Subject: Plug-in rectifier for our 110 V battery shelves

We build battery supplies for substations and need a hot-swap rectifier module that turns single-phase mains into isolated DC. We expect 3,000 a year.

Each module must give 20 A at 125 V, with the output adjustable from 100 to 150 V, from 190 to 270 V mains. The rooms are indoors, at up to 40 °C. Air can enter only at the front and leave at the back. Heat must stay under 170 W and the air may warm by 15 K.

Our 19-inch shelf exists: four bays side by side, 88 mm clear height, for bodies 103 wide and 85 high. Measured from the module's rear plane, the bay floor ends at 236 mm. A locking slot, 10 deep by 5 high, is centred at 229 mm, 76 above the floor, in the left wall seen from the front. The mating connectors float. Mains (three blades, 41 x 14.6) is centred 17.5 right of centre and 72.7 up; DC and signals (five blades, 16 pins, 61 x 14.6) 12.5 left and 12.3 up. Both reach 6 mm behind the rear plane.

One person must swap a module in a live shelf without tools. The connectors need up to 100 N to push home and 60 N to part. Any grip must bear a 100 N pull, and a locked module must stay locked if someone tugs it with 60 N. Please keep it under 3 kg and 300 mm front to back, everything included. Run, warning and fault must show at the front.

Isolation and access to live or moving parts must satisfy EN 60950, including the finger and pin tests at the front.

Works cost should be below €400, with at most €70,000 for tools. We have laser cutting, punching, folding, welding, painting, machining, a coil shop and a board line. Our suppliers cast, mould, extrude, stamp, die-cut and make springs.

The designer's answer:

**What the shelf and the mains demand**

The output is 125 V x 20 A = 2,500 W. I budget 145 W of loss, so at 190 V the module draws 2,645 / 190 = 13.9 A. The peak of 270 V mains is 382 V, so a boost stage holding 400 V works over the whole range.

The semiconductors account for 118 W: bridge 24, six transistors 42, boost diode 10, four output diodes 28 and blocking diode 14. The fan takes 6 W; the rest is allowed for magnetics and copper.

Carrying 145 W away at a 10 K rise needs 145 / (1.13 x 1,005 x 10) = 0.0128 m³/s, or 46 m³/h. At 15 K it is 31 m³/h.

The mechanical cases are 100 N pushing home, 100 N drawing out, and a 60 N tug while locked.

**Choosing the layout**

| Question | Chosen | Alternative | Why it loses |
|---|---|---|---|
| Cooling | one 80 mm fan, front to back | closed case | 145 W over 0.084 m² of case at 10 W/m²K is about 170 K, even with all four long sides free |
| Boards | one on the floor, one hung from the top | one board | the sinks total 258 mm, the board is 193.5 long; two rows of 38.5 leave 20 of its 97 mm width, and the transformer needs 42 |
| Case | two folded shells | extruded tube | another, larger die, and leads between boards joined blind |
| Side seam | flush, with a strip behind | one shell outside the other | kept within 103 mm, the inner shell loses 2 mm of width over its whole height, not just over the strip's 36 mm |
| Lock | handle that throws a bolt | fixed handle and separate catch | the catch must be held open while pulling |

The two boards fit because tall parts face low ones. Where a bus capacitor hangs over the resonant choke, 45 + 22 + two board decks of 7.6 make 82.2 of the 85 mm.

**Power path and live withdrawal**

The upper board carries the mains connector, filter, bridge and boost stage. Two looped wires take 400 V to the lower board, where a resonant bridge drives a 21:6 transformer. At resonance this gives 400 x 6 / 21 = 114 V, about 112 V after the diodes; frequency sets the rest. A blocking diode keeps the battery out of a failed module.

The earth blades reach 1 mm further than the power blades. The enable pin is 2 mm shorter than the power blades, so it parts first and stops the converter.

**Air through metal at both ends**

The fan sits behind the front plate and blows along three aluminium sinks, all on one side of the case. Their fins point inward, and a film on the tips closes the gaps into ducts. The rear wall has 127 hexagons, 5.3 across flats: 31 cm² of opening, or about 4 m/s. A second honeycomb before the fan completes the metal shield.

**A case that stays flush**

Both shells are 1 mm galvanised steel. The lower one is a channel; the upper one also folds down into the rear wall. Strips welded inside the upper shell carry the threads for the seam. A 120° countersink of 5.6 over a 3.4 hole is 0.64 deep and stays within the sheet; a 90° one would need 1.1.

**Handle, bolt and grille**

The handle turns on two 4 mm steel pins low in the bezel and lies round the grille when shut. Its finger runs down a 38° ramp and throws a nylon bolt 5.3 mm, so that 5 mm stands out of the side, into the bay's slot. A spring returns the bolt when the handle opens; if the tongue is pinched, the finger draws it back by a steel pin. A 0.5 mm crest holds the handle shut while the captive screw is turned. The screw's shoulder tightens on its insert, so it does not crush the hollow handle.

At 100 N each pivot pin takes 50 N, about 2 mm from its lug: 100 N·mm / 6.3 mm³ = 16 MPa.

The module is pushed home by its grille with the handle open. If a palm spreads 100 N over five bars, each 24.4 long, 1.2 high and 3 deep, the stress is (20 x 24.4 / 8) / 1.8 = 34 MPa. Bars 2 deep would see 76 MPa, too much for PC-ABS.

The lamp board sits at the output's potential. The seven slots that lie beside it or level with its corners therefore end 3 mm short of its edge.

**Where the tool money goes**

Folded sheet needs no dedicated press tools. That leaves the budget for three moulds and one extrusion section, cut to three sink lengths.

| Pieces | Material | Process | What it asks of the shape |
|---|---|---|---|
| Shells, seam strips, fan plate | galvanised steel DX51D, 1 mm | turret punch; press brake except for the strips | inside radius 1, reliefs, holes clear of bends |
| Bezel, handle | PC-ABS V0 | injection moulding | draft, side cores for the pin holes |
| Latch bolt | PA6-GF30 | injection moulding | draft, a side core for the pin |
| Sinks | aluminium 6063-T6 | extrusion, sawing, drilling, tapping | one section, tapered fins |
| Liners, air guides | PC V0 film, 0.4 | steel-rule die | flat, rounded corners |
| Thermal pads | silicone, 0.3 | steel-rule die | flat strips |
| Four boards | FR4, 1.6 | etching, placing, soldering | room under screws, mains gaps |
| Latch spring | stainless steel 304 | coiling | clear of solid |

Fan, connectors, semiconductors, magnetics, capacitors, clinched standoffs, pins and screws are bought.

**Putting it together**

1. Weld the strips; clinch the standoffs and earth stud; lay in the liners.
2. Screw the devices and pads to the sinks, the sinks to the boards, then solder and glue the large parts.
3. Screw each board into its shell and nut the earth lead to its stud.
4. Pin the handle to the bezel; fit lamps, bolt and spring from behind; close with the fan plate.
5. Screw the front to the lower shell. Plug in the leads with the upper shell held above, lower it behind the DC connector, slide it 8 mm forward and drive the case screws.

**Check against the brief**

| Target | Verdict |
|---|---|
| 20 A at 125 V, 100 to 150 V out, 190 to 270 V in | to be tested |
| Heat under 170 W | to be tested; estimate 145 W |
| Air rise 15 K at most | to be tested; needs 31 m³/h, and the fan gives 114 in free air |
| 40 °C rooms | to be tested; sinks estimated at up to 40 + 10 + 39 = 89 °C |
| Body 103 x 85, 88 clear | met; the top label adds 0.1 in height |
| Connector and slot positions | met at nominal size: mains 17.5 right and 72.7 up, DC 12.5 left and 12.3 up, both reaching 6 back; bolt centred at 229 and 76 up. The bolt has only 0.3 mm of play to the front and back of its slot, so the tolerances must be added up before release |
| Under 300 mm overall | met with the handle shut: 271.5, from guard lips to screw head; 326 while it is open for a swap, and the buyer must say whether the limit holds then too |
| Under 3 kg | met: 2.4 kg |
| Swap without tools | met: nine turns of the knurled screw, then the handle |
| 100 N push and 100 N pull | to be tested on grille and handle |
| Locked against a 60 N tug | missed: the one screw sits too far from the finger; the weakest point |
| Three signals at the front | met: green, yellow and red lamps |
| EN 60950 isolation | to be tested |
| EN 60950 finger and pin | to be tested; the slots are 5 high, but the pin must also be tried at an angle |
| €400 works cost, €70,000 tools | not costed; served by folded sheet, one sink section and three moulds |

One captive screw is quick to undo, but it holds only one corner. A 60 N tug on the shut bar may spring the finger out by an estimated 2 to 4.5 mm and draw the bolt part of the way in. Before release a second one must therefore be added close to the finger, at the cost of a slower swap. Its seat in the hollow bar and the room left for the hand have to be worked out, and the bolt must be shown to stay out at 60 N. The model still has only the one screw. The open handle also hangs below the bay floor, in front of whatever is mounted beneath. The head of its backed-off screw reaches lowest, about 31 mm down. This stays open until the buyer tells us if that room is free; if not, the handle must stop at a smaller angle.

design.py (build123d, millimetres) builds the pieces and their assembly, and ends with product, the parts list, where each made piece names the folder of its shop programs. Its other words: bodies: what moves as one, the first standing still; joins: how the copies of a body hold; joints: a tree, each at 0 in the pose drawn; after: joints that move first; holds_by: the pair that keeps a setting, or hand, or load; flexible: thin and springy; stops: copies that meet at the end of a range; followers: pushed along until they touch; springs: their two ends; cables: drawn only; order: each copy with the way it comes from, and how far; show: about six seconds of the product at work; comes_out: pulls right out; edge: stands at a table's edge; part_of: the larger machine; yearly: how many are made in a year; spec: the ratings, loads, sizes and flows of such a product; tools: tool points with their payload. Part 1 of 2:

FILE: design.py
"""Hot-swap rectifier module, 110 V DC 20 A. The rear wall is y = 0, the bezel lies toward +y."""
import math

from build123d import *


# Case
W, H, L = 103, 85, 224
T, R = 1, 1  # sheet, inside radius of all bends
SIDE_Y, SEAM_Z, LOWER_Z = 1.2, 48.2, 47.6  # where the sides begin; the edges of upper and lower shell
LAP_Y, LAP_H = (15, 208), 36  # the lap behind the seam: a spot-welded strip in place of a joggle
RELIEF, CORNER = 1.2, 2.5  # slits beside bends; the notch where three walls meet
FLANGE_X, FLANGE_Y, FLANGE_Z = W / 2 - T - 0.1, 11.5, (7, 78)  # the rear wall's side flanges; the fan plate's are as far apart
SEAM_SCREWS = [(y, H / 2) for y in (24, 126, 196.5)]  # (y, z)
REAR_SCREWS = [(7, 16), (7, 69)]
FRONT_SCREWS = [(215.5, 18.5), (215.5, 72)]
CASE_CSK, COLLAR_H = (5.6, 3.4, 120), 1.1  # top, hole and cone for M3 sheet screws, whose heads stay within the outer sheet
HEX_AF, HEX_PITCH, HEX_ROW = 5.3, 6.3, 5.46  # the rear wall's vents, row by row from the middle
HEX_ROWS = {6: [-7, *range(2, 8)], 5: range(1, 7), 4: [-7, *range(2, 8)], -4: range(-7, -3), -5: [-6, -4],
            **{row: range(-7, 8 - row % 2) for row in range(-3, 4)}}
VENTS = [((k + row % 2 / 2) * HEX_PITCH, H / 2 + row * HEX_ROW) for row in sorted(HEX_ROWS) for k in HEX_ROWS[row]]
STUD_D, STUD_H, STUD_THREAD, WASHER_T = 5.4, 6, 3.2, 0.5  # clinched standoffs for the boards; the spring washers of the screws inside
TOP_STUDS = [(-34, 13), (-10.5, 40), (44.5, 141), (-44.5, 200), (40, 190)]  # the last lies under the label
FLOOR_STUDS = [(-43, 13), (-14, 13), (39, 13), (-42, 118), (44.5, 112), (44.5, 164), (-4, 191)]
TOP_SCREW = (43, 18.5)  # holds the input board by a threaded spacer
EARTH, EARTH_D, EARTH_L = (17, 66), 4, 10  # (y, z) of the clinched stud in the far side that bonds the mains earth
RING_D, RING_T, RING_REACH, RING_TUBE, RING_BARREL = 8, 1.6, 14, 4.2, 7  # its ring terminal for 2.5 mm2
LINER_T, LINER_HOLE = 0.4, 6.4
LABELS = [(81, 63, (3, 190)), (21.5, 5, (14.5, 80.6))]  # on the top (x, y) and on the rear wall (x, z)

# Blind-mate blade connectors to the shelf maker's own sizes, about their own middle, z from the board's face
PLUG_OUT, PLUG_Z, PLUG_BACK, PLUG_GAP = 6, (-2.6, 12), 17, 0.4
EAR_Y, EAR_H, EAR_IN = 13, 3, 4
AC_X, AC_W, AC_BLADES = -17.5, 41, [-7.62, 0, 7.62]
DC_X, DC_W, DC_BLADES = 12.5, 61, [-7.8 + 6.35 * k for k in range(5)]
SIGNAL_X, SIGNAL_PITCH = -21.6, 2.54
TAIL_Y = [6.5 + 2.54 * k for k in range(4)]
AC_LIP, DC_LIP, LIP_OUT, LIP_R = (-36.7, 2.2), (-17.2, 34.5), 6.5, 2.5  # guard lips at the windows

# Front, y from the bezel's rim
WALL, DRAFT, BEZEL_D = 2, 1, 12
NOSE_W, NOSE_Z, NOSE_BOW = 94.8, (1.5, 68), [(14, 68), (27, 34), (21.5, 0)]  # (y, z)
SLOT_W, SLOT_H, SLOT_X, SLOT_Z = 24.4, 5, [-41.4 + 25.6 * k for k in range(3)], [7 + 6.2 * k for k in range(10)]  # the grille
GRILLE_T = 3  # the module is pushed home by its grille, so the bars are deeper than the wall and each mullion has a rib
EAVE_X, EAVE_Y, EAVE_TAB, TAB_Y = -28.7, 18.2, (0, 6), 19.6  # covers the room behind the handle's bar, but for a slit that a tab bridges
BEZEL_SCREWS = [(x, z) for x in (-44.8, 44.8) for z in (8, 58)]
PIVOT, PIN_D, PIN_L, PIN_PLAY, SWING = (18.5, 8), 4, 16, 0.3, 100
PIN_END = W / 2 - 1 - PIN_L  # the floor of the pin's hole
LUG_X, LUG_Z = PIN_END - 1.5, (PIVOT[1] - PIN_D, PIVOT[1] + PIN_D)  # the lug round that hole
GAP, ARM, BAR_Z = 0.3, 3.5, 70  # the handle: its gap to the bezel, its wall, the underside of its bar
BOW = [(23.5, H), (31, 45), (25.7, 17)]  # (y, z) of the arms' front
LOBE, SEAT_W = [(29.5, 15.3), (29.8, 7.5)], 14
KNOB_AT, KNOB_SEAT, KNOB_D, KNOB_H = (-44, 75), 30, 7, 11  # the captive screw that keeps the handle shut
SHOULDER_D, INSERT_Y, INSERT_L, CLIP_D, CLIP_Y = 4, 10, 4, 3.2, 15  # its shoulder is tightened on the insert, so the hollow handle isn't crushed
SHOULDER_L, GUIDE_D, GUIDE_Y, FUNNEL_D = KNOB_SEAT - INSERT_Y, 4.35, 20.5, 7  # a long bore and a funnel lead it to the insert
BOLT_Z, BOLT_D, BOLT_T, BOLT_OUT, BOLT_THROW, BOLT_TIP = 76, 9.4, 4, 5, 5.3, 0.7  # the handle throws a bolt into the bay's wall and draws it back
BOLT_FRAME, BOLT_H, BOLT_WALL = (23.5, 48.4), 13, 2.2
POST_X = BOLT_FRAME[1] - BOLT_WALL - BOLT_THROW - WALL
SPRING_D, SPRING_WIRE, SPRING_X = 8, 0.7, BOLT_FRAME[0] + BOLT_WALL
FINGER_X, FINGER_Z, FINGER_Y = (11, 16.2), (73, 77.5), 0.5  # the handle's finger and its tip
CAM_X, CAM_Y, RAMP = (5.4, 17), 1.2, 38  # the finger's head: its right corner throws the bolt, its left flank draws it back
DETENT, DETENT_SLOPE = 0.5, 30  # that corner snaps over a crest on the bolt, so the spring keeps the handle shut
RETURN_AT, RETURN_D, RETURN_L, EYE_R, BRIDGE_T = (8.3, 9.8), 3, 10, 3, 3  # the bolt's steel pin, on which that flank bears
LAMP_X, LAMP_Z, LAMP_BOARD_Y, LAMP_SCREW_Z = 38, [39, 32, 25], 17, [17.5, 46.5]
LAMP_BOARD = (12, 35)
LAMP_GUARD = 3
FAN_S, FAN_T, FAN_P, FAN_HOLE, FAN_FLANGE, FAN_BORE, FAN_HUB = 80, 25, 71.5, 4.3, 4, 76.4, 35  # standard 80 mm fan
FAN_SCREWS = [(i * FAN_P / 2, H / 2 + k * FAN_P / 2) for i in (-1, 1) for k in (-1, 1)]
FAN_CSK, PLATE_H, PLATE_FLANGE = (6.5, 5.2, 90), 80.8, 13
WEB_W, WEB_H = 94, H - 2 * T - 0.4  # between the shells' bends it reaches floor and top
SCREEN_AF, SCREEN_PITCH, SCREEN_ROW, SCREEN_R = 5, 6, 5.2, 36  # a honeycomb before the fan closes the shield
SCREEN = [(x, H / 2 + row * SCREEN_ROW) for row in range(-6, 7) for k in range(-6, 7) if math.hypot(x := (k + row % 2 / 2) * SCREEN_PITCH, row * SCREEN_ROW) <= SCREEN_R]
LEAD_AT, LEAD_HOLE = (44.5, LAMP_Z[1]), 4  # the lamp lead's grommet
PLATE_HOLES = [(LEAD_AT, LEAD_HOLE), *[(at, 3.2) for at in BEZEL_SCREWS]]

# Boards, in their own coordinates: the input board hangs upside down, so its x is the product's -x. All
PCB, BOARD_W, BOARD_Y, TONGUE = 1.6, 97, (3, 196.5), (40.6, 205)
DECK = STUD_H + PCB
INPUT_HOLES, AC_EAR = [(-x, y) for x, y in [*TOP_STUDS, TOP_SCREW]], (EAR_IN - AC_X - AC_W / 2, EAR_Y)
SINK_W, SINK_H, SPINE, FINS, FIN_ROOT, FIN_TIP, FIN_Z = 28, 32, 6, 7, 1.6, 1.1, 6.5  # the fins point inward, into the fan's stream
DEVICE_Z, DEVICE_PITCH, LEAD_ROW = 19, 17.5, 4.3
PAD_T, PAD_Z, PAD_END = 0.3, (1, 28), 10.5  # one strip a sink, of ceramic-filled silicone with 1.8 W/mK
AIR_GUIDE = (83.5, 26.5)  # a film on the fin tips makes ducts of the gaps and keeps the leads off them
SINKS = {  # length, devices along it, its two screws, place on the board
    "input": (100, [32, *[-1 - DEVICE_PITCH * k for k in range(3)]], [-45, 10.5], (38, 145, -90)),
    "switch": (70, [DEVICE_PITCH * (k - 1.5) for k in range(4)], [-31.5, 31.5], (-38, 160, 90)),
    "diode": (88, [DEVICE_PITCH * (2 - k) for k in range(5)], [-20, 15.5], (-38, 67, 90))}
LEADS = {  # (x, y) of each part's leads in the order of their numbers, and their holes
    "transistor": ([(5.45, LEAD_ROW), (0, LEAD_ROW), (-5.45, LEAD_ROW)], 1.6),
    "diode": ([(5.45, LEAD_ROW), (-5.45, LEAD_ROW)], 1.6),
    "bridge": ([(x, LEAD_ROW) for x in (12.5, 2.5, -5, -12.5)], 1.6),
    "bus capacitor": ([(5, 0), (-5, 0)], 2),
    "output capacitor": ([(0, 3.75), (0, -3.75)], 1.1),
    "output choke": ([(0, 4.7), (0, -4.7)], 2.6),
    "boost choke": ([(17, -7), (2, 18)], 2),
    "filter choke": ([(10, 5), (-10, 5), (-10, -5), (10, -5)], 2),
    "resonant choke": ([(-10, 0), (10, 0)], 2),
    "transformer": ([(-10, 18), (6, 18), (-16, -18), (-2, -18)], 2.6),
    "header": ([(x, 2.54 * (k - 6.5)) for k in (0, 1, *range(4, 14)) for x in (1.27, -1.27)], 1)}  # two rows are pulled, to isolate the shelf's signals
BUS_CAPS, BOOST_CHOKE, FILTER_CHOKE = [(-18, 177), (-21, 141)], (-15, 100), (-2, 58)
OUTPUT_CAP, OUTPUT_CHOKE, TRANSFORMER, RESONANT_CHOKE = (28, 43.5), (23.5, 59.5), (18, 88), (9, 123)
BUS_OUT, BUS_IN, BUS_PITCH = (4.5, 141.5), (-3.5, 179), 5.5  # pin 1 of each lead's plug
SLACK_R, SLACK_Z = 11, 43.5  # the loop in each bus wire
LINK_OUT, LINK_IN, FAN_PLUG, LAMP_PLUG, LAMP_PADS = (-44.2, 171), (44, 122), (44, 146), (44, 133), -4.2
EARTH_PAD, EARTH_HOLE = (-30, 13), 2.4  # the earth lead is soldered in
HEADER, CONTROL_BOARD, CONTROL_LIFT, HEADER_REACH = (42.2, 41), (62, 28), 3.5, 3.3

UP = (Align.CENTER, Align.CENTER, Align.MIN)
FORWARD, BACKWARD = Rot(-90, 0, 0), Rot(90, 0, 0)  # turn z to +y, to -y
MID_R = R + T / 2
EARTH_AT = Location(Plane((W / 2, *EARTH), x_dir=(0, 1, 0), z_dir=(-1, 0, 0)))
CREST = (CAM_X[1] - DETENT, CAM_Y + DETENT / math.tan(math.radians(DETENT_SLOPE)))
WINDOW_Z = (DECK + PLUG_Z[0] - PLUG_GAP, DECK + PLUG_Z[1] + PLUG_GAP)  # the DC window; the AC window mirrors it
WINDOWS = [(DC_X, DC_W + 2 * PLUG_GAP, *WINDOW_Z, DC_LIP, 1), (AC_X, AC_W + 2 * PLUG_GAP, H - WINDOW_Z[1], H - WINDOW_Z[0], AC_LIP, -1)]


def block(xs, ys, zs):
    return Solid.make_box(*(abs(b - a) for a, b in (xs, ys, zs)), Plane((min(xs), min(ys), min(zs))))


def across(y):
    """The plane at y, with the product's x and z as its axes; it faces -y."""
    return Plane.XZ.offset(-y)


def folded(plane, points, length):
    """A strip of sheet folded along a centre line."""
    with BuildPart() as strip:
        with BuildSketch(plane):
            with BuildLine():
                FilletPolyline(*points, radius=MID_R)
            trace(line_width=T)
        extrude(amount=length)
    return strip.part


def drafted(xs, zs, y0, y1, radius=0, draft=DRAFT):
    """A prism that narrows from y0 to y1."""
    with BuildPart() as prism:
        for y, less in ((y0, 0), (y1, abs(y1 - y0) * math.tan(math.radians(draft)))):
            with BuildSketch(across(y)), Locations((sum(xs) / 2, sum(zs) / 2)):
                size = xs[1] - xs[0] - 2 * less, zs[1] - zs[0] - 2 * less
                RectangleRounded(*size, radius - less) if radius else Rectangle(*size)
        loft(ruled=True)
    return prism.part


def peg(x, z, d, y0, y1, draft=0):
    """A round pin or boss along y that narrows from y0 to y1."""
    plane, length = Plane((x, y0, z), z_dir=(0, y1 - y0, 0)), abs(y1 - y0)
    tip = d / 2 - length * math.tan(math.radians(draft))
    return Solid.make_cone(d / 2, tip, length, plane) if draft else Solid.make_cylinder(d / 2, length, plane)


def on_sides(points, inset=0):
    """Places on both sides of the case, z pointing out."""
    return [Location((s * (W / 2 - inset), y, z), (0, s * 90, 0)) for s in (-1, 1) for y, z in points]


def run(step, angle):
    """How far along y a slope of this angle needs for a step in x."""
    return step / math.tan(math.radians(angle))


def honeycomb(points, across_flats, y):
    cell = extrude(across(y) * RegularPolygon(across_flats / 2, 6, major_radius=False, rotation=30), T)
    return [Pos(x, 0, z) * cell for x, z in points]


def cone_depth(top, bottom, angle):
    return run((top - bottom) / 2, angle / 2)


def countersink(top, hole, angle):
    with BuildPart() as sink:
        Cone(hole / 2, top / 2, cone_depth(top, hole, angle), align=(Align.CENTER, Align.CENTER, Align.MAX))
        Cylinder(hole / 2, T, align=(Align.CENTER, Align.CENTER, Align.MAX))
    return sink.part


def with_collars(sheet, places):
    """Extruded collars, tapped M3, on the inner face."""
    with BuildPart() as part:
        add(sheet)
        with Locations(*places), Locations((0, 0, -T - COLLAR_H)):
            Cylinder((3 + T) / 2, COLLAR_H, align=UP)
            Cylinder(3 / 2, T + COLLAR_H, align=UP, mode=Mode.SUBTRACT)
    return part.part


def make_lower_shell():
    x = (W - T) / 2
    with BuildPart() as shell:
        add(folded(across(L), [(-x, LOWER_Z), (-x, T / 2), (x, T / 2), (x, LOWER_Z)], L - SIDE_Y))
        with Locations(*on_sides([*SEAM_SCREWS, REAR_SCREWS[0], FRONT_SCREWS[0]])):
            add(countersink(*CASE_CSK), mode=Mode.SUBTRACT)
        with Locations(*FLOOR_STUDS):
            Cylinder(STUD_D / 2, T, align=UP, mode=Mode.SUBTRACT)
    return shell.part


def make_upper_shell():
    x, top = (W - T) / 2, H - T / 2
    flange = folded(Plane.XY.offset(FLANGE_Z[0]), [(x - 4, T / 2), (FLANGE_X - T / 2, T / 2), (FLANGE_X - T / 2, FLANGE_Y)], FLANGE_Z[1] - FLANGE_Z[0])
    with BuildPart() as shell:
        add(folded(across(L), [(-x, SEAM_Z), (-x, top), (x, top), (x, SEAM_Z)], L - SIDE_Y))
        add(block((-W / 2, W / 2), (0, CORNER), (H - CORNER, H)), mode=Mode.SUBTRACT)
        add(folded(Plane.YZ.offset(CORNER - W / 2), [(2 * CORNER, top), (T / 2, top), (T / 2, H - 2 * CORNER)], W - 2 * CORNER))
        with BuildSketch(across(T)):  # the rear wall
            with Locations((0, (H - CORNER) / 2)):
                Rectangle(W, H - CORNER)
            with Locations((-W / 2, H / 2), (W / 2, H / 2)):
                Rectangle(2 * (CORNER + T), FLANGE_Z[1] - FLANGE_Z[0] + 2 * RELIEF, mode=Mode.SUBTRACT)
        extrude(amount=T)
        add([flange, flange.mirror(Plane.YZ)])
        for middle, wide, z0, z1, (x0, x1), way in WINDOWS:
            edge = z1 if way > 0 else z0
            add(block((middle - wide / 2, middle + wide / 2), (0, T), (z0, z1)), mode=Mode.SUBTRACT)
            add(block((x0 - RELIEF, x1 + RELIEF), (0, T), (edge, edge + way * (R + T))), mode=Mode.SUBTRACT)
            lip = folded(Plane.YZ.offset(x0), [(T / 2, edge + way * (R + T + 0.5)), (T / 2, edge + way * T / 2), (-LIP_OUT, edge + way * T / 2)], x1 - x0)
            add(lip.fillet(LIP_R, lip.edges().filter_by(Axis.Z).group_by(Axis.Y)[0]))
        with Locations(*on_sides([REAR_SCREWS[1], FRONT_SCREWS[1]]), (*TOP_SCREW, H)):
            add(countersink(*CASE_CSK), mode=Mode.SUBTRACT)
        with Locations(EARTH_AT):
            Cylinder(EARTH_D / 2, T, align=UP, mode=Mode.SUBTRACT)
        with Locations(*[(*at, H - T) for at in TOP_STUDS]):
            Cylinder(STUD_D / 2, T, align=UP, mode=Mode.SUBTRACT)
    return with_collars(shell.part, on_sides(REAR_SCREWS, W / 2 - FLANGE_X)) - honeycomb(VENTS, HEX_AF, T)


def make_seam_strip():
    return with_collars(block((-LAP_H / 2, LAP_H / 2), LAP_Y, (-T, 0)), [Pos(0, y) for y, _ in SEAM_SCREWS])


def make_fan_plate():
    x = FLANGE_X - T / 2
    with BuildPart() as plate:
        add(folded(Plane.XY.offset((H - PLATE_H) / 2), [(-x, -PLATE_FLANGE), (-x, -T / 2), (x, -T / 2), (x, -PLATE_FLANGE)], PLATE_H))
        add(block((-WEB_W / 2, WEB_W / 2), (-T, 0), ((H - WEB_H) / 2, (H + WEB_H) / 2)))
        add([peg(*at, d, 0, -T) for at, d in PLATE_HOLES], mode=Mode.SUBTRACT)
        with Locations(*[Pos(u, 0, z) * FORWARD for u, z in FAN_SCREWS]):
            add(countersink(*FAN_CSK), mode=Mode.SUBTRACT)
    return with_collars(plate.part, on_sides([(y - L, z) for y, z in FRONT_SCREWS], W / 2 - FLANGE_X)) - honeycomb(SCREEN, SCREEN_AF, 0)


def bowed(points, less=0):
    """All behind a bow through three (y, z) points, or behind a smaller one about the same centre."""
    arc = Edge.make_three_point_arc(*[(0, y, z) for y, z in points])
    return Solid.make_cylinder(arc.radius - less, 2 * W, Plane(arc.arc_center - Vector(W, 0, 0), x_dir=(0, -1, 0), z_dir=(1, 0, 0)))


def bezel_room():
    """The hollow of the bezel, with the notch for the bolt."""
    with BuildPart() as room:
        add(drafted((WALL - NOSE_W / 2, NOSE_W / 2 - WALL), (NOSE_Z[0] + WALL, NOSE_Z[1] - WALL), 0, 30, 1))
        add(bowed(NOSE_BOW, WALL), mode=Mode.INTERSECT)
        add(drafted((WALL - W / 2, W / 2 - WALL), (WALL, H - WALL), 0, BEZEL_D - WALL, 1))
        add(drafted((W / 2 - 2 * WALL, W / 2 + 1), (BOLT_Z - BOLT_T / 2 - GAP, BOLT_Z + BOLT_T / 2 + GAP), 0, BEZEL_D - WALL, draft=0.5))
    return room.part


def make_bezel():
    floor = BEZEL_D - WALL
    with BuildPart() as nose:
        add(drafted((-NOSE_W / 2, NOSE_W / 2), NOSE_Z, 0, 30, 3))
        add(bowed(NOSE_BOW), mode=Mode.INTERSECT)
    with BuildPart() as inside:  # bosses and ribs
        for x, z in BEZEL_SCREWS:
            add(drafted(sorted((x - math.copysign(2.8, x), math.copysign(W / 2 - 1.4, x))), (z - 3.2, z + 3.2), 30, 0, 1, 0.5))
        add([drafted(sorted((s * LUG_X, s * NOSE_W / 2)), (0, LUG_Z[1]), 30, PIVOT[0] - PIN_D, 1, 0.5) for s in (-1, 1)])
        add([peg(LAMP_X, z, 5, 30, LAMP_BOARD_Y, 1) for z in LAMP_SCREW_Z])
        add(drafted((-NOSE_W / 2, LAMP_X - 3), NOSE_Z, 30, floor) - Pos(0, -GRILLE_T) * bowed(NOSE_BOW))
        add([drafted((left + SLOT_W, right), NOSE_Z, NOSE_BOW[1][0] - WALL, BEZEL_D, draft=0.5) for left, right in zip(SLOT_X, SLOT_X[1:])])
        add(drafted((-W / 2 + 1, KNOB_AT[0] + 4.6), (KNOB_AT[1] - 4.6, KNOB_AT[1] + 4.6), BEZEL_D, INSERT_Y - INSERT_L - 1, 3))
        add(drafted((POST_X, POST_X + WALL), (BOLT_Z - 4, BOLT_Z + 4), floor, GAP, draft=0.5))  # the spring's seat and the bolt's stop
        add(drafted((BOLT_FRAME[0] - BOLT_THROW, W / 2 - 1), (BOLT_Z - BOLT_H / 2 - 1.9, BOLT_Z - BOLT_H / 2 - GAP), floor, GAP, draft=0.5))  # the bolt's guide
    with BuildPart() as bezel:
        add([drafted((-W / 2, W / 2), (0, H), 0, BEZEL_D, R + T), nose.part])
        add(drafted((ARM + 0.1 - W / 2, W / 2 - ARM - 0.1), LUG_Z, 0, PIVOT[0] + PIN_D))  # thrust faces for the arms
        add([drafted(xs, (H - WALL - 0.6, H), 0, y) for xs, y in (((EAVE_X, NOSE_W / 2), EAVE_Y), (EAVE_TAB, TAB_Y))])
        add(block((1.5 - W / 2, EAVE_X - 1.5), (floor, BEZEL_D + GAP), (H - 3, H - 1)))  # the shut handle bears here
        add(bezel_room() - inside.part, mode=Mode.SUBTRACT)
        add([peg(x, z, 2.4, 0, 9.5, 0.6) for x, z in BEZEL_SCREWS], mode=Mode.SUBTRACT)
        add([peg(LAMP_X, z, 1.8, LAMP_BOARD_Y, LAMP_BOARD_Y + 5.5, 0.6) for z in LAMP_SCREW_Z], mode=Mode.SUBTRACT)
        add([peg(LAMP_X, z, 3.3, LAMP_BOARD_Y, 30) for z in LAMP_Z], mode=Mode.SUBTRACT)
        add([peg(*KNOB_AT, 4, 0, INSERT_Y), peg(*KNOB_AT, FUNNEL_D, BEZEL_D, INSERT_Y, 33)], mode=Mode.SUBTRACT)
        add(block((RETURN_AT[0] - EYE_R - BOLT_THROW - 0.6, CAM_X[1] + 0.6), (floor, BEZEL_D), (BOLT_Z - BOLT_H / 2 - GAP, FINGER_Z[1] + 3)), mode=Mode.SUBTRACT)
        with BuildSketch(across(30)):
            for x in SLOT_X:
                for z in SLOT_Z:
                    reach = LUG_X - 0.5 if z - SLOT_H < LUG_Z[1] else W / 2  # slots end before the lugs
                    end = LAMP_X - LAMP_BOARD[0] / 2 - LAMP_GUARD if abs(z - LAMP_Z[1]) < (LAMP_BOARD[1] + SLOT_H) / 2 else reach
                    with Locations((max(x, -reach), z)):
                        RectangleRounded(min(x + SLOT_W, end) - max(x, -reach), SLOT_H, 1, align=(Align.MIN, Align.CENTER))
        extrude(amount=30 - BEZEL_D, mode=Mode.SUBTRACT)
        add(pin_holes(PIN_D, PIN_END), mode=Mode.SUBTRACT)
    return bezel.part


def pin_holes(d, inner, outer=W / 2):
    return [Solid.make_cylinder(d / 2, outer - inner, Plane((s * inner, *PIVOT), z_dir=(s, 0, 0))) for s in (-1, 1)]


def handle_blank():
    """The handle's drafted envelope."""
    return drafted((-W / 2, W / 2), (-5, H), 0, 34, R + T)

def screw_seat(less, wide):
    """The corner of the bar on which the captive screw bears, or its hollow."""
    with BuildPart() as seat:
        with BuildSketch(Plane.YZ.offset(-W / 2)):
            back = BOW[0][0] - 2 * less
            Polygon((back, H), (back, BAR_Z - less), (KNOB_SEAT - less, BAR_Z + 0.3 - less), (KNOB_SEAT - less, H - 3 - less / 2), align=None)
        extrude(amount=wide)
    return seat.part


def handle_room():
    """Between the arms and behind the bar; the corner that takes the screw keeps its top and side."""
    x = W / 2 - ARM
    with BuildPart() as room:
        add(drafted((-x, x), (-10, H - 2.5), BEZEL_D, 34, 1, 0.5))
        add(drafted((EAVE_X - GAP, x), (-10, H + 5), BEZEL_D, 34, 1, 0.5))
        add(drafted((EAVE_X - GAP - 2.5, EAVE_X - GAP), (BAR_Z, H + 10), 40, 0, draft=0.5), mode=Mode.SUBTRACT)
        add(drafted((EAVE_X - 2, W / 2), (FINGER_Z[1] - 0.5, FINGER_Z[1] + 3), 40, BEZEL_D + 1.5, draft=0.5), mode=Mode.SUBTRACT)  # a rib stiffens the bar, and fingertips hook in under it
        add(bowed(BOW, ARM), mode=Mode.INTERSECT)
        add(drafted((-x, x), (-10, BAR_Z), BEZEL_D, 34, 1, 0.5))
        add(screw_seat(3, SEAT_W) & drafted((-x, SEAT_W - W / 2 - 2.5), (-10, H - 2.5), BEZEL_D, 34, 1, 0.5))
        add(drafted((-W / 2, KNOB_AT[0] + 4.4), (KNOB_AT[1] - 4.4, KNOB_AT[1] + 4.4), KNOB_SEAT, GUIDE_Y, 3, 0.5), mode=Mode.SUBTRACT)
    return room.part


def finger_room():
    """The way from below to the finger's drafted top."""
    return drafted((CAM_X[0] - 3, CAM_X[1] + 3), (-30, FINGER_Z[1]), 25, -3, draft=0.5)


def finger():
    """A shank with a head like a shoe."""
    (left, right), (toe, heel) = FINGER_X, CAM_X
    with BuildPart() as part:
        with BuildSketch(Plane.XY.offset(FINGER_Z[1])):
            Polygon((left, 25), (left, CAM_Y + run(left - toe, RAMP)), (toe, CAM_Y), (toe, FINGER_Y), (heel - DETENT, FINGER_Y), (heel, CAM_Y),
                    (right, CAM_Y + run(heel - right, DETENT_SLOPE)), (right, 25), align=None)
        extrude(amount=FINGER_Z[0] - FINGER_Z[1], taper=0.5)
        add(finger_room(), mode=Mode.INTERSECT)
    return part.part


def make_handle():
    rear, heel = BEZEL_D + GAP, PIVOT[0] - BEZEL_D - GAP
    toe = Vector(PIVOT) + Vector(-heel, 0).rotate(Axis.Z, SWING)  # from here the arm's underside is the stop
    with BuildPart() as handle:
        with BuildSketch(Plane.YZ):
            with BuildLine():
                ThreePointArc(*BOW)
                Polyline(BOW[2], *LOBE, toe + Vector(0, -6).rotate(Axis.Z, SWING), toe)
                RadiusArc(toe, (rear, PIVOT[1]), heel)
                Polyline((rear, PIVOT[1]), (rear, H), BOW[0])
            make_face()
        extrude(amount=W / 2, both=True)
        add(screw_seat(0, SEAT_W) & drafted((-W, SEAT_W - W / 2), (0, 2 * H), BOW[0][0], 34))
        add(handle_blank(), mode=Mode.INTERSECT)
        add(handle_room(), mode=Mode.SUBTRACT)
        add(finger())
        add(peg(*KNOB_AT, GUIDE_D, KNOB_SEAT, GUIDE_Y, 0.5), mode=Mode.SUBTRACT)
        add(pin_holes(PIN_D + PIN_PLAY, NOSE_W / 2), mode=Mode.SUBTRACT)
    return handle.part


def make_bolt():
    y0, y1, tip, (x, y) = GAP, GAP + BOLT_D, W / 2 + BOLT_OUT, RETURN_AT
    with BuildPart() as bolt:
        with BuildSketch(Plane.XY.offset(-BOLT_T)):  # ramp, crest and back slope at the tail, lead-in at the tongue
            Polygon(CREST, (CREST[0] + run(CREST[1] - y0, 90 - DETENT_SLOPE), y0), (tip, y0), (tip, y1 - BOLT_TIP), (tip - BOLT_TIP, y1),
                    (CREST[0] + run(y1 - CREST[1], 90 - RAMP), y1), align=None)
        extrude(amount=2 * BOLT_T)
        add(drafted((0, tip), (-BOLT_T / 2, BOLT_T / 2), y0, y1, draft=0.5), mode=Mode.INTERSECT)
        with BuildPart() as bridge:  # passes under the finger and carries the return pin
            with BuildSketch(Plane.XY.offset(-BOLT_H / 2)):
                Polygon((x - EYE_R - 0.2, y0), (SPRING_X, y0), (SPRING_X, y1), (x - EYE_R, y1), align=None)
                with Locations((x, y)):
                    Circle(EYE_R)
                    Circle(RETURN_D / 2, mode=Mode.SUBTRACT)
            extrude(amount=BOLT_H)
            add(drafted((0, tip), (-BOLT_H / 2, BRIDGE_T - BOLT_H / 2), y0, y + EYE_R, draft=0.5), mode=Mode.INTERSECT)
        add(drafted(BOLT_FRAME, (-BOLT_H / 2, BOLT_H / 2), y0, y1, 1.5, 0.5))
        add(drafted((SPRING_X, BOLT_FRAME[1] - BOLT_WALL), (BOLT_WALL - BOLT_H / 2, BOLT_H / 2 - BOLT_WALL), y0, y1, 0.6, 0.5), mode=Mode.SUBTRACT)
    return bolt.part


def tube(outer, inner, length):
    with BuildPart() as part:
        Cylinder(outer / 2, length, align=UP)
        Cylinder(inner / 2, length, align=UP, mode=Mode.SUBTRACT)
    return part.part


def make_spring():
    return tube(SPRING_D, SPRING_D - 2 * SPRING_WIRE, POST_X - SPRING_X)


def liner_plan(holes, corner=None):
    """A hole at each standoff, which near the rim opens into a notch."""
    with BuildSketch() as plan:
        Polygon(*rectangle(BOARD_W + 1.6, *BOARD_Y), align=None)
        for x, y in holes:
            side, end = abs(x) > BOARD_W / 2 - 1.5 * LINER_HOLE, y > BOARD_Y[1] - 1.5 * LINER_HOLE
            with Locations((x + side * math.copysign(10, x), y + end * 10)):
                if side or end:
                    Rectangle(LINER_HOLE + 20 * side, LINER_HOLE + 20 * end, mode=Mode.SUBTRACT)
                else:
                    Circle(LINER_HOLE / 2, mode=Mode.SUBTRACT)
        if corner:
            with Locations(corner):
                Rectangle(30, 40, align=Align.MAX, mode=Mode.SUBTRACT)
        fillet(plan.vertices().filter_by(lambda v: v in plan.face().outer_wire().vertices()), 0.8)
    return plan.face()


def make_top_liner():
    x, y = INPUT_HOLES[-1]  # the threaded spacer slides in with the board
    return extrude(liner_plan(INPUT_HOLES[:3] + INPUT_HOLES[4:-1], (x + 4, y + 12)), LINER_T, dir=(0, 0, 1))


def make_floor_liner():
    return extrude(liner_plan(FLOOR_STUDS), LINER_T, dir=(0, 0, 1))


def sink_section():
    """(y, z) of the extrusion: a spine that carries the devices at y = 0, and tapered fins behind it."""
    pitch = (SINK_H - FIN_Z - FIN_ROOT / 2) / (FINS - 1)
    points = [(0, SINK_H), (0, 0), (-SPINE, 0)]
    for z in (FIN_Z + k * pitch for k in range(FINS)):
        points += [(-SPINE, z - FIN_ROOT / 2), (-SINK_W, z - FIN_TIP / 2), (-SINK_W, z + FIN_TIP / 2), (-SPINE, z + FIN_ROOT / 2)]
    return points


def make_sink(kind):
    length, devices, feet, _ = SINKS[kind]
    with BuildPart() as sink:
        with BuildSketch(Plane.YZ):
            Polygon(*sink_section(), align=None)
        extrude(amount=length / 2, both=True)
        add([peg(x, DEVICE_Z, 3, 0, -SPINE - 1) for x in devices], mode=Mode.SUBTRACT)
        with Locations(*[(x, -SPINE / 2) for x in feet]):
            Cylinder(3 / 2, 8, align=UP, mode=Mode.SUBTRACT)
            Cylinder(2.5 / 2, 10, align=UP, mode=Mode.SUBTRACT)
    return sink.part


def make_input_sink():
    return make_sink("input")


def make_switch_sink():
    return make_sink("switch")


def make_diode_sink():
    return make_sink("diode")


def make_pad(devices):
    with BuildPart() as pad:
        with BuildSketch():
            with Locations((min(devices) - PAD_END, PAD_Z[0])):
                RectangleRounded(max(devices) - min(devices) + 2 * PAD_END, PAD_Z[1] - PAD_Z[0], 1, align=Align.MIN)
            with Locations(*[(x, DEVICE_Z) for x in devices]):
                Circle(3.2 / 2, mode=Mode.SUBTRACT)
        extrude(amount=PAD_T)
    return pad.part


def make_input_pad():
    return make_pad(SINKS["input"][1][1:])


def make_switch_pad():
    return make_pad(SINKS["switch"][1])


def make_diode_pad():
    return make_pad(SINKS["diode"][1])


def make_air_guide():
    return extrude(RectangleRounded(*AIR_GUIDE, 1), LINER_T)


def sink_place(kind):
    x, y, angle = SINKS[kind][3]
    return Location((x, y, 0), angle)


def guide_place(kind):
    """Flush with the sink's top and with its end at the fan."""
    length, _, _, (_, _, angle) = SINKS[kind]
    return sink_place(kind) * Pos(math.copysign(0.5, angle) * (length - AIR_GUIDE[0]), -SINK_W, SINK_H - AIR_GUIDE[1] / 2) * BACKWARD


def seats(kind):
    return [sink_place(kind) * Pos(x, 0, 0) for x in SINKS[kind][1]]


def feet(kind):
    return [tuple((sink_place(kind) * Pos(x, -SPINE / 2)).position)[:2] for x in SINKS[kind][2]]


def tails(blades, signals=False):
    """A connector's solder tails: four to each blade, then the signal pins."""
    return [(x, y) for x in [*blades, *[SIGNAL_X + k * SIGNAL_PITCH for k in range(4 * signals)]] for y in TAIL_Y]


LEADS |= {"AC connector": (tails(AC_BLADES), 1.1), "DC connector": (tails(DC_BLADES, True), 1.1)}
INPUT_PARTS = {"AC connector": [Pos(-AC_X, 0)], "bridge": seats("input")[:1], "transistor": seats("input")[1:3], "diode": seats("input")[3:],
               "bus capacitor": [Pos(*at) for at in BUS_CAPS], "boost choke": [Pos(*BOOST_CHOKE)], "filter choke": [Pos(*FILTER_CHOKE)]}
CONVERTER_PARTS = {"DC connector": [Pos(DC_X, 0)], "transistor": seats("switch"), "diode": seats("diode"), "transformer": [Pos(*TRANSFORMER)],
                   "resonant choke": [Pos(*RESONANT_CHOKE)], "output capacitor": [Pos(*OUTPUT_CAP)], "output choke": [Pos(*OUTPUT_CHOKE)], "header": [Pos(*HEADER)]}
INPUT_OUTLINE = [(-BOARD_W / 2, BOARD_Y[0]), (BOARD_W / 2, BOARD_Y[0]), (BOARD_W / 2, TONGUE[1]), TONGUE, (TONGUE[0], BOARD_Y[1]), (-BOARD_W / 2, BOARD_Y[1])]


def rectangle(w, y0, y1):
    return [(-w / 2, y0), (w / 2, y0), (w / 2, y1), (-w / 2, y1)]


def lead_holes(parts):
    return [(*tuple((place * Pos(*at)).position)[:2], LEADS[kind][1]) for kind in parts for place in parts[kind] for at in LEADS[kind][0]]


def bare_board(outline, holes):
    with BuildPart() as board:
        with BuildSketch() as plan:
            Polygon(*outline, align=None)
            fillet(plan.vertices(), 1)
            for d in {hole[2] for hole in holes}:
                with Locations(*[hole[:2] for hole in holes if hole[2] == d]):
                    Circle(d / 2, mode=Mode.SUBTRACT)
        extrude(amount=PCB)
    return board.part


def make_input_board():
    return bare_board(INPUT_OUTLINE, [(*at, 3.2) for at in [*INPUT_HOLES, AC_EAR, *feet("input")]] + [(*EARTH_PAD, EARTH_HOLE)] + lead_holes(INPUT_PARTS))


def make_converter_board():
    return bare_board(rectangle(BOARD_W, *BOARD_Y), [(*at, 3.2) for at in FLOOR_STUDS + feet("switch") + feet("diode")] + lead_holes(CONVERTER_PARTS))


CONTROL_HOLES = [(-y, 1.27 - x, LEADS["header"][1]) for x, y in LEADS["header"][0]]


def make_control_board():
    return bare_board(rectangle(CONTROL_BOARD[0], -2.5, CONTROL_BOARD[1] - 2.5), CONTROL_HOLES)


LAMP_Y, LAMP_HOLES = [z - LAMP_Z[1] for z in LAMP_Z], [(0, z - LAMP_Z[1]) for z in LAMP_SCREW_Z]


def make_lamp_board():
    return bare_board(rectangle(LAMP_BOARD[0], -LAMP_BOARD[1] / 2, LAMP_BOARD[1] / 2), [(*at, 2.4) for at in LAMP_HOLES] + [(x, y, 0.9) for x in (-1.27, 1.27) for y in LAMP_Y])


# Bought parts. Those on boards stand on z = 0, the board's face.
def with_leads(body, kind, top=4):
    points, hole = LEADS[kind]
    with BuildPart() as part:
        add(body)
        with Locations(*[(*at, -PCB - 1) for at in points]):
            Cylinder(hole / 2 - 0.15, PCB + 1 + top, align=UP)
    return part.part


def make_device(kind):
    """TO-247, or the flat bridge, which is insulated and lies on grease. Their flat leads are formed away from the sink"""
    wide, back, foot, top = (30, 0, 8, 28) if kind == "bridge" else (15.9, PAD_T, 4, 25)
    return with_leads(block((-wide / 2, wide / 2), (back, PAD_T + 5), (foot, top)) - peg(0, DEVICE_Z, 3.4, 0, 6), kind, foot + 1)


def make_capacitor(kind, d, high):
    with BuildPart() as can:
        Cylinder(d / 2, high, align=UP)
        fillet(can.edges().filter_by(GeomType.CIRCLE), 1.2)
    return with_leads(can.part, kind)


def wound_ring(outer, inner, high):
    with BuildPart() as ring:
        add(tube(outer, inner, high))
        fillet(ring.edges().filter_by(GeomType.CIRCLE), (outer - inner) / 5)
    return ring.part


def make_boost_choke():
    return with_leads(tube(44, 14, 2) + Pos(0, 0, 1.5) * wound_ring(43, 14.5, 28), "boost choke", 2)


def make_filter_choke():
    return with_leads(block((-15, 15), (-9, 9), (0, 3)) + Location((0, 8, 17), (90, 0, 0)) * wound_ring(30, 10, 16), "filter choke", 2)


def make_output_choke():
    return with_leads(Solid.make_cylinder(8 / 2, 25) + Pos(0, 0, 1) * wound_ring(13, 7, 22), "output choke")


def make_ferrite(kind, wide, deep, high, coil):
    """A PQ core round its winding, on a bobbin with pins."""
    with BuildPart() as core:
        add(block((-wide / 2, wide / 2), (-deep / 2, deep / 2), (2, high)))
        add(block((-coil / 2 + 2, coil / 2 - 2), (-deep, deep), (6, high - 4)), mode=Mode.SUBTRACT)
        with Locations((0, 0, 5)):
            Cylinder(coil / 2, high - 8, align=UP)
        add(block((4 - wide / 2, wide / 2 - 4), (-coil / 2, coil / 2), (0, 2.5)))
    return with_leads(core.part, kind, 2)


def make_header():
    with BuildPart() as header:
        add(block((-2.54, 2.54), (-17.78, 17.78), (0, 2.5)))
        for x, y in LEADS["header"][0]:
            z = CONTROL_LIFT + 1.27 - x
            add([block((x - 0.32, x + 0.32), (y - 0.32, y + 0.32), (0, z)), block((x - 0.32, HEADER_REACH + PCB + 1), (y - 0.32, y + 0.32), (z - 0.32, z + 0.32))])
    return with_leads(header.part, "header", 1)


def make_blade(recess=1.5):
    """A twin-beam power contact on four tails."""
    with BuildPart() as blade:
        add(block((-1.1, 1.1), (4, TAIL_Y[-1] + 1), (1, 9.6)))
        add([block((s * 0.6, s * 1.1), (recess - PLUG_OUT, 4), (z, z + 1.7)) for s in (-1, 1) for z in (1, 3.3, 5.6, 7.9)])
        with Locations(*[(0, y, -PCB - 0.8) for y in TAIL_Y]):
            Box(0.64, 0.64, PCB + 2, align=UP)
    return blade.part


def make_earth_blade():
    return make_blade(0.5)


def make_signal_pins():
    """The enable pin is the shortest."""
    with BuildPart() as pins:
        for k, (x, y) in enumerate(tails([], True)):
            z = 1.7 + k % 4 * SIGNAL_PITCH
            add(block((x - 0.32, x + 0.32), ((3.5 if k == 0 else 2) - PLUG_OUT, y + 0.32), (z - 0.32, z + 0.32)))
            add(block((x - 0.32, x + 0.32), (y - 0.32, y + 0.32), (-PCB - 0.8, z)))
    return pins.part


def make_housing(wide, contacts):
    end, (z0, z1), rim = wide / 2 - EAR_IN, PLUG_Z, BOARD_Y[0] - 0.5
    with BuildPart() as housing:
        add(block((-wide / 2, wide / 2), (-PLUG_OUT, rim), PLUG_Z))
        chamfer(housing.edges().group_by(Axis.Y)[0], 0.5)
        add(block((-wide / 2, wide / 2), (rim, 9), (0, z1)))
        add(block((-wide / 2, wide / 2), (rim, PLUG_BACK), (0, EAR_H)))
        add(block((3.4 - end, end - 3.4), (rim, PLUG_BACK), (0, z1)))
        add(block((2.6 - end, end - 2.6), (-PLUG_OUT, rim - 1), (z0 + 2.2, z1 - 1.2)), mode=Mode.SUBTRACT)
        for x in (-end, end):
            add(block((x - 1.6, x + 1.6), (-PLUG_OUT, 0), (z0 + 1.2, z0 + 4.4)), mode=Mode.SUBTRACT)
            add([peg(x, 7, 4.6, -PLUG_OUT, 6), peg(x, 7, 6.6, -PLUG_OUT, 1 - PLUG_OUT, 45)], mode=Mode.SUBTRACT)  # guide socket and its funnel
            with Locations((x, EAR_Y)):
                Cylinder(3.2 / 2, EAR_H, align=UP, mode=Mode.SUBTRACT)
        add(contacts, mode=Mode.SUBTRACT)
    return housing.part


def make_lamp():
    with BuildPart() as lamp:
        with Locations((0, 0, 6)):
            Cylinder(1.5, 4.5, align=UP)
        fillet(lamp.edges().sort_by(Axis.Z)[-1], 1.4)
        with Locations((0, 0, 5.5)):
            Cylinder(1.9, 1, align=UP)
        with Locations((-1.27, 0, -PCB - 1), (1.27, 0, -PCB - 1)):
            Box(0.5, 0.5, PCB + 7, align=UP)
    return lamp.part


def make_fan_frame():
    with BuildPart() as frame:
        with BuildSketch(Plane.XY, Plane.XY.offset(FAN_T - FAN_FLANGE)):
            RectangleRounded(FAN_S, FAN_S, 3.5)
            with GridLocations(FAN_P, FAN_P, 2, 2):
                Circle(FAN_HOLE / 2, mode=Mode.SUBTRACT)
        extrude(amount=FAN_FLANGE)
        Cylinder(FAN_S / 2 - 0.2, FAN_T, align=UP)
        Cylinder(FAN_BORE / 2, FAN_T, align=UP, mode=Mode.SUBTRACT)
        with BuildSketch():  # the motor's base and struts
            Circle(FAN_HUB / 2)
            Rectangle(FAN_BORE + 1, 4)
            Rectangle(4, FAN_BORE + 1)
        extrude(amount=3)
    return frame.part


def make_fan_rotor():
    low, high, tip = 3.4, FAN_T - 1.5, FAN_BORE / 2 - 1
    with BuildPart() as blade:
        for r, lean in ((FAN_HUB / 2 - 3, 55), (tip + 1, 35)):
            with BuildSketch(Plane((r, 0, (low + high) / 2), (0, 1, 0), (1, 0, 0))):
                Rectangle(17 / math.sin(math.radians(lean)), 1.2, rotation=lean)
        loft()
        Cylinder(tip, FAN_T, align=UP, mode=Mode.INTERSECT)
    with BuildPart() as rotor:
        with Locations((0, 0, low)):
            Cylinder(FAN_HUB / 2, high - low, align=UP)
        with PolarLocations(0, 7):
            add(blade.part)
    return rotor.part


def make_screw(d, length, head, high, sunk=False):
    """A cross-recessed screw; the origin lies under a pan head, or in the face of a countersunk one."""
    with BuildPart() as screw:
        if sunk:
            with Locations((0, 0, -high)):
                Cone(d / 2, head / 2, high, align=UP)
        else:
            Cylinder(head / 2, high, align=UP)
            fillet(screw.edges().sort_by(Axis.Z)[-1], min(high / 2, 1.2))
        with Locations((0, 0, -length)):
            Cylinder(d / 2, length, align=UP)
        with BuildSketch(Plane.XZ, Plane.YZ):
            top = 0 if sunk else high
            Polygon((-0.28 * head, top), (-0.3, top - 1.5), (0.3, top - 1.5), (0.28 * head, top), align=None)
        extrude(amount=0.35, both=True, mode=Mode.SUBTRACT)
    return screw.part


def make_sunk_screw(d, length, sink):
    return make_screw(d, length, sink[0], cone_depth(sink[0], d, sink[2]), True)


def make_washer_screw(length):
    """M3 with a captive spring washer, pressed flat; the origin lies under the washer."""
    return Pos(0, 0, WASHER_T) * make_screw(3, length, 5.6, 2.4) + Solid.make_cylinder(6 / 2, WASHER_T)


def make_knob():
    with BuildPart() as knob:
        add(make_screw(3, SHOULDER_L + INSERT_L, KNOB_D, KNOB_H))  # the head is knurled
        with Locations((0, 0, -SHOULDER_L)):
            Cylinder(SHOULDER_D / 2, SHOULDER_L, align=UP)
        add(Pos(0, 0, CLIP_Y - KNOB_SEAT) * tube(KNOB_D, CLIP_D, 0.65), mode=Mode.SUBTRACT)
    return knob.part


def make_clip():
    return tube(7, CLIP_D, 0.6) - block((0, 4), (-1.35, 1.35), (0, 1))


def make_pin(d, length, knurl):
    with BuildPart() as pin:
        Cylinder(d / 2, length, align=UP)
        Cylinder(d / 2 + 0.04, knurl, align=UP)
    return pin.part


def make_insert():
    with BuildPart() as insert:
        with BuildSketch():
            Circle(4 / 2)
            Circle(3 / 2, mode=Mode.SUBTRACT)
        extrude(amount=-INSERT_L)
    return insert.part


def make_stud():
    with BuildPart() as stud:
        Cylinder(STUD_D / 2, STUD_H, align=UP)
        Cylinder(STUD_D / 2 + 0.02, T, align=UP)  # a hexagon head sinks into the sheet and drives its metal into a groove
        with Locations((0, 0, STUD_H)):
            Cylinder(3 / 2, 2 * STUD_THREAD, mode=Mode.SUBTRACT)
            Cylinder(2.5 / 2, 2 * (STUD_THREAD + 1), mode=Mode.SUBTRACT)
    return stud.part


def make_grommet():
    return Pos(0, 0, -1.2) * tube(6.5, 2.5, T + 2.4) - tube(7, LEAD_HOLE, T)


def make_nut(d, across_flats, high):
    with BuildPart() as nut:
        with BuildSketch():
            RegularPolygon(across_flats / 2, 6, major_radius=False)
            Circle(d / 2, mode=Mode.SUBTRACT)
        extrude(amount=high)
    return nut.part


def make_earth_stud():
    """Its flat head sinks into the sheet"""
    return Solid.make_cylinder(EARTH_D / 2, EARTH_L)

def make_ring_terminal():
    with BuildPart() as ring:
        with BuildSketch():
            Circle(RING_D / 2)
            Polygon((0, -RING_D / 2), (RING_REACH - RING_BARREL + 1, -RING_TUBE / 2), (RING_REACH - RING_BARREL + 1, RING_TUBE / 2), (0, RING_D / 2), align=None)
            Circle((EARTH_D + 0.3) / 2, mode=Mode.SUBTRACT)
        extrude(amount=RING_T)
        add(Location((RING_REACH, 0, RING_TUBE / 2 + 0.1), (0, -90, 0)) * tube(RING_TUBE, 2.6, RING_BARREL))
    return ring.part


def make_label(w, h):
    return extrude(RectangleRounded(w, h, 0.5), 0.1)


FRONT, FLIP = Pos(0, L, 0), Rot(0, 180, 0)
FLOOR, ROOF = Pos(0, 0, DECK), Pos(0, 0, H - DECK) * FLIP  # the faces of the two power boards
FAN = Pos(0, L - T - FAN_T, H / 2) * FORWARD
LAMPS = Pos(LAMP_X, L + LAMP_BOARD_Y, LAMP_Z[1]) * FORWARD * Rot(0, 0, 180)
RING_AT = EARTH_AT * Pos(0, 0, T + WASHER_T)
FACES = dict(zip(SINKS, (ROOF, FLOOR, FLOOR)))


def placed(kind):
    return [ROOF * at for at in INPUT_PARTS.get(kind, [])] + [FLOOR * at for at in CONVERTER_PARTS.get(kind, [])]


if __name__ == "__main__":
    blade, earth_blade, signal_pins = make_blade(), make_earth_blade(), make_signal_pins()
    (ac_plug,), (dc_plug,) = placed("AC connector"), placed("DC connector")
    transistor, diode, guide, stud, lamp, pin = make_device("transistor"), make_device("diode"), make_air_guide(), make_stud(), make_lamp(), make_pin(PIN_D, PIN_L, PIN_L / 2)
    bus_cap = make_capacitor("bus capacitor", 35, 45)
    case_screw, fan_screw = make_sunk_screw(3, 6, CASE_CSK), make_sunk_screw(5, 8, FAN_CSK)
    board_screw, long_screw, device_screw = (make_washer_screw(length) for length in (5, 8, 10))
    bezel_screw, lamp_screw = make_screw(2.9, 9.5, 5.5, 2.4), make_screw(2.2, 6.5, 4.2, 1.8)
    sinks = {kind: face * sink_place(kind) for kind, face in FACES.items()}
    on_sinks = [face * at * Pos(0, PAD_T + 5, DEVICE_Z) * FORWARD for kind, face in FACES.items() for at in seats(kind)]
    under_sinks = [face * Pos(*at, -PCB) * FLIP for kind, face in FACES.items() for at in feet(kind)]
    on_ears = [face * Pos(*at, EAR_H) for face, at in ((ROOF, INPUT_HOLES[0]), (FLOOR, FLOOR_STUDS[1]), (FLOOR, FLOOR_STUDS[2]), (ROOF, AC_EAR))]
    on_boards = [ROOF * Pos(*at) for at in INPUT_HOLES[1:-1]] + [FLOOR * Pos(*at) for at in FLOOR_STUDS[:1] + FLOOR_STUDS[3:]]
    assembly = Compound(children=[
        Location() * make_lower_shell(),  # Lower shell-1
        Location() * make_upper_shell(),  # Upper shell-1
        *[at * make_seam_strip() for at in on_sides([(0, H / 2)], T)],  # Seam strip
        *[at * case_screw for at in [*on_sides(SEAM_SCREWS + REAR_SCREWS + FRONT_SCREWS), Pos(*TOP_SCREW, H)]],  # Case screw
        *[Pos(*at, H) * FLIP * stud for at in TOP_STUDS],  # Standoff
        *[Pos(*at) * stud for at in FLOOR_STUDS],  # Standoff
        Pos(0, 0, H - T) * FLIP * make_top_liner(),  # Top liner-1
        Pos(0, 0, T) * make_floor_liner(),  # Floor liner-1
        Pos(*LABELS[0][2], H) * make_label(*LABELS[0][:2]),  # Rating label-1
        Pos(LABELS[1][2][0], 0, LABELS[1][2][1]) * BACKWARD * make_label(*LABELS[1][:2]),  # Code label-1
        Pos(*TOP_SCREW, H - STUD_H) * tube(6, 3, STUD_H - T),  # Threaded spacer-1
        EARTH_AT * make_earth_stud(),  # Earth stud-1
        EARTH_AT * Pos(0, 0, T) * tube(RING_D, EARTH_D + 0.3, WASHER_T),  # Toothed washer-1
        RING_AT * make_ring_terminal(),  # Ring terminal-1
        RING_AT * Pos(0, 0, RING_T) * make_nut(EARTH_D, 7, 3.2),  # Earth nut-1
        ROOF * Pos(*AC_EAR, -PCB) * FLIP * make_nut(3, 5.5, 2.4),  # Connector nut-1
        ROOF * Pos(0, 0, -PCB) * make_input_board(),  # Input board-1
        FLOOR * Pos(0, 0, -PCB) * make_converter_board(),  # Converter board-1
        FLOOR * Pos(HEADER[0] + HEADER_REACH + PCB, HEADER[1], CONTROL_LIFT) * Location(Plane((0, 0, 0), (0, -1, 0), (-1, 0, 0))) * make_control_board(),  # Control board-1
        placed("header")[0] * make_header(),  # Header-1
        ac_plug * make_housing(AC_W, [Pos(x, 0) * blade for x in AC_BLADES]),  # AC connector-1
        ac_plug * Pos(AC_BLADES[0], 0) * earth_blade,  # AC earth blade-1
        *[ac_plug * Pos(x, 0) * blade for x in AC_BLADES[1:]],  # AC blade
        dc_plug * make_housing(DC_W, [signal_pins, *[Pos(x, 0) * blade for x in DC_BLADES]]),  # DC connector-1
        dc_plug * Pos(DC_BLADES[-1], 0) * earth_blade,  # DC earth blade-1
        *[dc_plug * Pos(x, 0) * blade for x in DC_BLADES[:-1]],  # DC blade
        dc_plug * signal_pins,  # Signal pins-1
        sinks["input"] * make_input_sink(),  # Input sink-1
        sinks["switch"] * make_switch_sink(),  # Switch sink-1
        sinks["diode"] * make_diode_sink(),  # Diode sink-1
        sinks["input"] * Pos(0, PAD_T) * BACKWARD * make_input_pad(),  # Input thermal pad-1
        sinks["switch"] * Pos(0, PAD_T) * BACKWARD * make_switch_pad(),  # Switch thermal pad-1
        sinks["diode"] * Pos(0, PAD_T) * BACKWARD * make_diode_pad(),  # Diode thermal pad-1
        *[face * guide_place(kind) * guide for kind, face in FACES.items()],  # Air guide
        placed("bridge")[0] * make_device("bridge"),  # Bridge rectifier-1
        *[at * transistor for at in placed("transistor")],  # Transistor
        placed("diode")[0] * diode,  # Boost diode-1
        *[at * diode for at in placed("diode")[1:-1]],  # Output diode
        placed("diode")[-1] * diode,  # Blocking diode-1
        *[at * device_screw for at in on_sinks],  # Device screw
        *[at * long_screw for at in under_sinks + on_ears],  # Long screw
        *[at * board_screw for at in on_boards],  # Board screw
        *[at * bus_cap for at in placed("bus capacitor")],  # Bus capacitor
        placed("output capacitor")[0] * make_capacitor("output capacitor", 18, 35),  # Output capacitor-1
        placed("output choke")[0] * make_output_choke(),  # Output choke-1
        placed("boost choke")[0] * make_boost_choke(),  # Boost choke-1
        placed("filter choke")[0] * make_filter_choke(),  # Filter choke-1
        placed("transformer")[0] * make_ferrite("transformer", 50, 32, 37, 42),  # Transformer-1
        placed("resonant choke")[0] * make_ferrite("resonant choke", 32, 22, 22, 26),  # Resonant choke-1
        FRONT * make_fan_plate(),  # Fan plate-1
        Pos(LEAD_AT[0], L, LEAD_AT[1]) * BACKWARD * make_grommet(),  # Grommet-1
        FAN * make_fan_frame(),  # Fan frame-1
        FAN * make_fan_rotor(),  # Fan rotor-1
        *[Pos(x, L, z) * FORWARD * fan_screw for x, z in FAN_SCREWS],  # Fan screw
        FRONT * make_bezel(),  # Bezel-1
        *[Pos(x, L - T, z) * BACKWARD * bezel_screw for x, z in BEZEL_SCREWS],  # Bezel screw
        LAMPS * Pos(0, 0, -PCB) * make_lamp_board(),  # Lamp board-1
        LAMPS * Pos(0, LAMP_Y[0]) * lamp,  # Green lamp-1
        LAMPS * Pos(0, LAMP_Y[1]) * lamp,  # Yellow lamp-1
        LAMPS * Pos(0, LAMP_Y[2]) * lamp,  # Red lamp-1
        *[LAMPS * Pos(*at, -PCB) * FLIP * lamp_screw for at in LAMP_HOLES],  # Lamp screw
        FRONT * make_handle(),  # Handle-1
        *[at * pin for at in on_sides([(L + PIVOT[0], PIVOT[1])], PIN_L + 0.5)],  # Pivot pin
        Pos(KNOB_AT[0], L + KNOB_SEAT, KNOB_AT[1]) * FORWARD * make_knob(),  # Captive screw-1
        Pos(KNOB_AT[0], L + CLIP_Y, KNOB_AT[1]) * FORWARD * Rot(0, 0, -90) * make_clip(),  # Retaining clip-1
        Pos(KNOB_AT[0], L + INSERT_Y, KNOB_AT[1]) * FORWARD * make_insert(),  # Insert-1
        Pos(0, L, BOLT_Z) * make_bolt(),  # Latch bolt-1
        Pos(RETURN_AT[0], L + RETURN_AT[1], BOLT_Z - BOLT_H / 2 + 0.1) * make_pin(RETURN_D, RETURN_L, BRIDGE_T),  # Return pin-1
        Pos(SPRING_X, L + GAP + BOLT_D / 2, BOLT_Z) * Rot(0, 90, 0) * make_spring(),  # Latch spring-1
    ])


def made(name, material, finish):
    return {name: {"folder": name.lower().replace(" ", "_"), "material": material, "finish": finish}}


def bought(name, what, material, finish, grams, thread=None):
    """thread: male, diameter, pitch, from z, to z."""
    threads = {"threads": [{"male": thread[0], "d": thread[1], "pitch": thread[2], "from": [0, 0, thread[3]], "to": [0, 0, thread[4]]}]} if thread else {}
    return {name: {"bought": what, "material": material, "finish": finish, "grams": grams, **threads}}


def washer_screw(name, length):
    return bought(name, f"pan head screw M3 x {length} with captive spring washer, cross recess", "steel", "zinc steel", 0.5 + length / 20, (True, 3, 0.5, 0, WASHER_T - length))


def copies(name, first, last=None):
    return [f"{name}-{k}" for k in (range(first, last + 1) if last else range(1, first + 1))]


def put(names, way=None, travel=20):
    return {"put": [names] if isinstance(names, str) else names, **({"from": way, "travel": travel} if way else {})}
